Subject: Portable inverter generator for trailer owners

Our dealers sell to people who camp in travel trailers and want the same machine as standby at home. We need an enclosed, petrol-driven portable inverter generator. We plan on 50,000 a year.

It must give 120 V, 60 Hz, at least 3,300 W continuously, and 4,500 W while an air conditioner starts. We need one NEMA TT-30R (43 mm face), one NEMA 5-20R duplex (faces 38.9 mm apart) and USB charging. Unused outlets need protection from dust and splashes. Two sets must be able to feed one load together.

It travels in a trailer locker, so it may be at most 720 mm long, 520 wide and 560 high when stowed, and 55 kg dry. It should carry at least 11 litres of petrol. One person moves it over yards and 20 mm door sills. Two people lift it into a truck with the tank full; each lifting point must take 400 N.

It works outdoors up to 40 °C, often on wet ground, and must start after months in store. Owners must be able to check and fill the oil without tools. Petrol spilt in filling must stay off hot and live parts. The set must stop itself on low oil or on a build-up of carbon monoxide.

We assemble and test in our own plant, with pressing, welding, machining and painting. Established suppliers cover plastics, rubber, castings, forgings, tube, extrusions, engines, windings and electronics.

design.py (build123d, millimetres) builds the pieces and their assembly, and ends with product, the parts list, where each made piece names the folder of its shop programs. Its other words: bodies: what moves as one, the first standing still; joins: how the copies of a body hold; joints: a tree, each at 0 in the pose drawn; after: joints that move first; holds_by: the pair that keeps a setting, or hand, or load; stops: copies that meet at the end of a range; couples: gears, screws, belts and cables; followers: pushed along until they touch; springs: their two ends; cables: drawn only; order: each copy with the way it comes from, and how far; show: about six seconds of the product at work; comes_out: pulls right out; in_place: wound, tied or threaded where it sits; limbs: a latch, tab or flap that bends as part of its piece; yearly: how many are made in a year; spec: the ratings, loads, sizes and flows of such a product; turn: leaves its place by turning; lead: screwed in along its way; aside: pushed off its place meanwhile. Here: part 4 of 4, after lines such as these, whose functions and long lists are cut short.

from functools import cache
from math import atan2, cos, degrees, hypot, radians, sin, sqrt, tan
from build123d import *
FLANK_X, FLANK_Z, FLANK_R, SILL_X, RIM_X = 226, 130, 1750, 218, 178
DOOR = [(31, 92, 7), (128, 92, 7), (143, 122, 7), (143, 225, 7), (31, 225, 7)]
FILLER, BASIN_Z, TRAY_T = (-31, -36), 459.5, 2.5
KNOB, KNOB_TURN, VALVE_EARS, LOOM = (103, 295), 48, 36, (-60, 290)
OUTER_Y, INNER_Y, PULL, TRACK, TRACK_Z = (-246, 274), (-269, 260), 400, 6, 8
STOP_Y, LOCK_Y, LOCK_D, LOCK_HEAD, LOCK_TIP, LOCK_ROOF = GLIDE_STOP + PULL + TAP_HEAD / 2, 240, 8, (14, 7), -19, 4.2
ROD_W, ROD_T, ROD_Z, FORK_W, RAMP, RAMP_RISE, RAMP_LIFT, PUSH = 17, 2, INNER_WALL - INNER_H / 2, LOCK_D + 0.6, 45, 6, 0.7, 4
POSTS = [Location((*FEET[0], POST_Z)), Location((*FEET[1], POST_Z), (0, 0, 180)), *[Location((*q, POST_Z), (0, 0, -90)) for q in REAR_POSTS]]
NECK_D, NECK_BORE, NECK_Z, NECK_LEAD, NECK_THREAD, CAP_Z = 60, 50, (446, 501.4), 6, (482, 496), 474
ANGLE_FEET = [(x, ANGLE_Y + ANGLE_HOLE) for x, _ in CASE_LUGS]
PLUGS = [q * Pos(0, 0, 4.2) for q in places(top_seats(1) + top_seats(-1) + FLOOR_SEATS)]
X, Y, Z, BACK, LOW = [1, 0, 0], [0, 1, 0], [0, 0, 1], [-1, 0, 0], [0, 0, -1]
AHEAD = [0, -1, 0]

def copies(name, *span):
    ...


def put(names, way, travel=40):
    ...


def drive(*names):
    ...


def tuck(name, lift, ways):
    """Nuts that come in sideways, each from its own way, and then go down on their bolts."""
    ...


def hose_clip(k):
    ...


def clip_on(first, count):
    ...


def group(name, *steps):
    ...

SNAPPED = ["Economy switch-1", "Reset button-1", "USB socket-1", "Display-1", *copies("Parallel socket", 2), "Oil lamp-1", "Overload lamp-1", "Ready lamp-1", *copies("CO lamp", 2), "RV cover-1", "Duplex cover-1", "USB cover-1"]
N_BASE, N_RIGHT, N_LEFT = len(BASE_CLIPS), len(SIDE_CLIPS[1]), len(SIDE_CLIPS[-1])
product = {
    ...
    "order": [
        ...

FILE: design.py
        group("rotor", put("Rotor cup", AHEAD), put("Magnet ring", Y, 60), put("Rotor hub", Y, 70), put("Drive pin", AHEAD, 20), put("Fan", AHEAD), *drive("sleeves"), put("Starter cup", AHEAD, 60), *drive("fan")),

        group("engine", put(["Engine", "Muffler", "Muffler cover", "Spark arrestor", "Crankshaft"], Z), put("Exhaust seal", Y, 60), hose_clip(3),
              put("Stator", AHEAD, 90), *drive("stator"), put("Key", X, 10), put("@rotor", AHEAD, 90), put("Rotor nut", AHEAD, 50),
              put("Fan shroud", AHEAD, 110), *drive("shroud"), put(["Recoil housing", "Recoil reel"], AHEAD), *drive("recoil"),
              put("Cradle", LOW), *drive("engine"), put(copies("Engine mount", 4), LOW), *drive("cradle")),
        group("board", put("Inverter board", Y), put(copies("Transistor", 4), AHEAD, 10)),
        group("inverter", put("Inverter case", Y), put([*copies("Thermal pad", 2), "Rectifier"], Y, 50), put("@board", Y, 50), *drive("board", "switches", "rectifier"),
              {"put": ["Potting resin-1"], "in_place": "poured"}, put(copies("Inverter bracket", 2), LOW), *drive("case")),
        group("pull handle", put("Lock housing", Z), put("Lock spring", LOW), put("Lock bolt", LOW), put("Release rod", LOW),
              {**put("Inner tube", AHEAD, 560), "aside": {"Lock bolt-1": [0, 0, ROD_Z - LOCK_TIP + 0.1]}}, *drive("stop"), put("Front glide", AHEAD, 80), put("Release button", AHEAD), put("Pull grip", AHEAD), *drive("grip"),
              {**put("Outer tube", Y, 540), "aside": {"Lock bolt-1": [0, 0, 4]}}, *drive("glide")),
        *[group(f"wheel {k}", put(f"Wheel-{k}", way), put(f"Tyre-{k}", way, 50)) for k, way in ((1, X), (2, BACK))],
        *[group(f"bar {k}", put(f"Carry bar-{k}", Z), put(f"Bar insert-{2 * k - 1}", X, 20), put(f"Bar insert-{2 * k}", BACK, 20)) for k in (1, 2)],
        group("top", put("Top cover", Z), put("@bar 1", X, 320), put("@bar 2", X, 320)),
        group("pocket", put("Starter pocket", X), put("Rope eyelet", X, 15)), group("grip", put("Starter grip", X), put("Knot washer", X, 30)),
        group("right", put("Right side", X), *clip_on(N_BASE, N_RIGHT), put("@pocket", X, 50), *drive("pocket")),
        group("left", put("Left side", BACK), *clip_on(N_BASE + N_RIGHT, N_LEFT)),
        group("valve", put("Valve bracket", Y), put(["Fuel valve", "Valve spindle"], Y, 90), *drive("valve"), hose_clip(1), hose_clip(2)),
        group("front", put("Front housing", AHEAD), put("Grommet", AHEAD, 90)), group("strainer", put("Strainer", Z), put("Strainer mesh", Z, 70)),
        group("panel", put("Control plate", AHEAD), put(["RV socket", "Duplex socket", "Main breaker", "RV breaker", "Duplex breaker"], Y), put(copies("Breaker nut", 3), AHEAD), *drive("sockets", "earth"),
              put("Lamp bezel", AHEAD), put(["Economy switch", "Economy rocker"], AHEAD), put(SNAPPED[1:-3], AHEAD), put(SNAPPED[-3:] + copies("Socket cap", 2), AHEAD)),
        group("cap", put("Fuel cap", Z), put("Cap seal", LOW)),
        put("Base", Z), put("Drain plug", LOW), *drive("floor"), put(["Right rail", "Left rail"], Z, 140), *clip_on(0, N_BASE), put("Axle", X, 430), put("Axle retainer-1", X, 50), put("Axle retainer-2", BACK, 50),
        *[put(name, way, 50) for k, way in ((1, X), (2, BACK)) for name in (f"@wheel {k}", f"Wheel washer-{k}", f"Axle retainer-{k + 2}", f"Hub cap-{k}")],
        put("@inverter", Z, 150), *drive("inverter"), *tuck("brackets", 14, [(-x / 2, 45, 0) for x, _ in ANGLE_FEET]),
        put(["Carbon canister", "CO sensor", "DC regulator"], Z, 180), *drive("units"), put("@engine", Z, 220), *drive("mounts"),
        put(copies("Upright", 4), Z, 150), put(copies("Foot", 2), LOW), *drive("feet", "posts"), put(["Front crossmember", "Rear crossmember"], Z), *drive("deck"),
        *tuck("heads", 13, [Plane(post).x_dir * -40 for post in POSTS]),
        put("@tank", Z, 160), *drive("tank"), put("@valve", AHEAD, 170), *drive("hanger"), put("@top", Z, 130), put("@right", X, 130), put("@left", BACK, 130), *drive("sills", "bars", "top"), put(copies("Screw plug", len(PLUGS)), Z, 12),
        put("Spill tray", Z, 60), put("@strainer", Z, 80), {"put": ["@cap"], "path": [[0, 0, 2 * NECK_LEAD], [0, 0, 30]], "lead": NECK_LEAD, "at": [*FILLER, CAP_Z]}, put("@grip", X, 60),
        put("@front", AHEAD, 130), *drive("front", "stays"), put("@panel", AHEAD, 60), *drive("panel"), put("Selector knob", AHEAD), *drive("knob"), put("Rear panel", Y, 100), *drive("rear"),
        put("@pull handle", LOW, 70), put(copies("Saddle", 2), LOW), *drive("saddles"), put("Service cover", BACK), *drive("hatch"),
        {**put("Oil door", [0.5, 0, 0.87]), "turn": {"at": [SILL_X - 3, 0, DOOR[0][1]], "axis": Y, "angle": 30}},
    ],
    "show": [
        {"move": {"selector": 2 * KNOB_TURN}, "seconds": 0.5}, {"move": {"selector": 0}, "seconds": 0.5}, {"move": {"rope": 750, "crank": 715}, "seconds": 0.7},
        {"move": {"rope": 0, "crank": 1440}, "seconds": 0.7}, {"move": {"selector": KNOB_TURN, "crank": 2880}, "seconds": 0.6}, {"light": True, "seconds": 0.5},
        {"move": {"RV flap": 85, "duplex flap": 85, "USB flap": 85, "crank": 5040}, "seconds": 1}, {"move": {"selector": 2 * KNOB_TURN}, "seconds": 0.4},
        {"move": {"button": PUSH}, "seconds": 0.3}, {"move": {"pull": PULL}, "seconds": 1}, {"move": {"button": 0}, "seconds": 0.3},
    ],
    "spec": {"size": [638, 464, 506], "grams": 47000, "volts": 120, "watts": 3700, "hot": {"Muffler-1": 350},
             "loads": [{"on": bar, "newtons": 450, "way": Z} for bar in copies("Carry bar", 2)]},
}
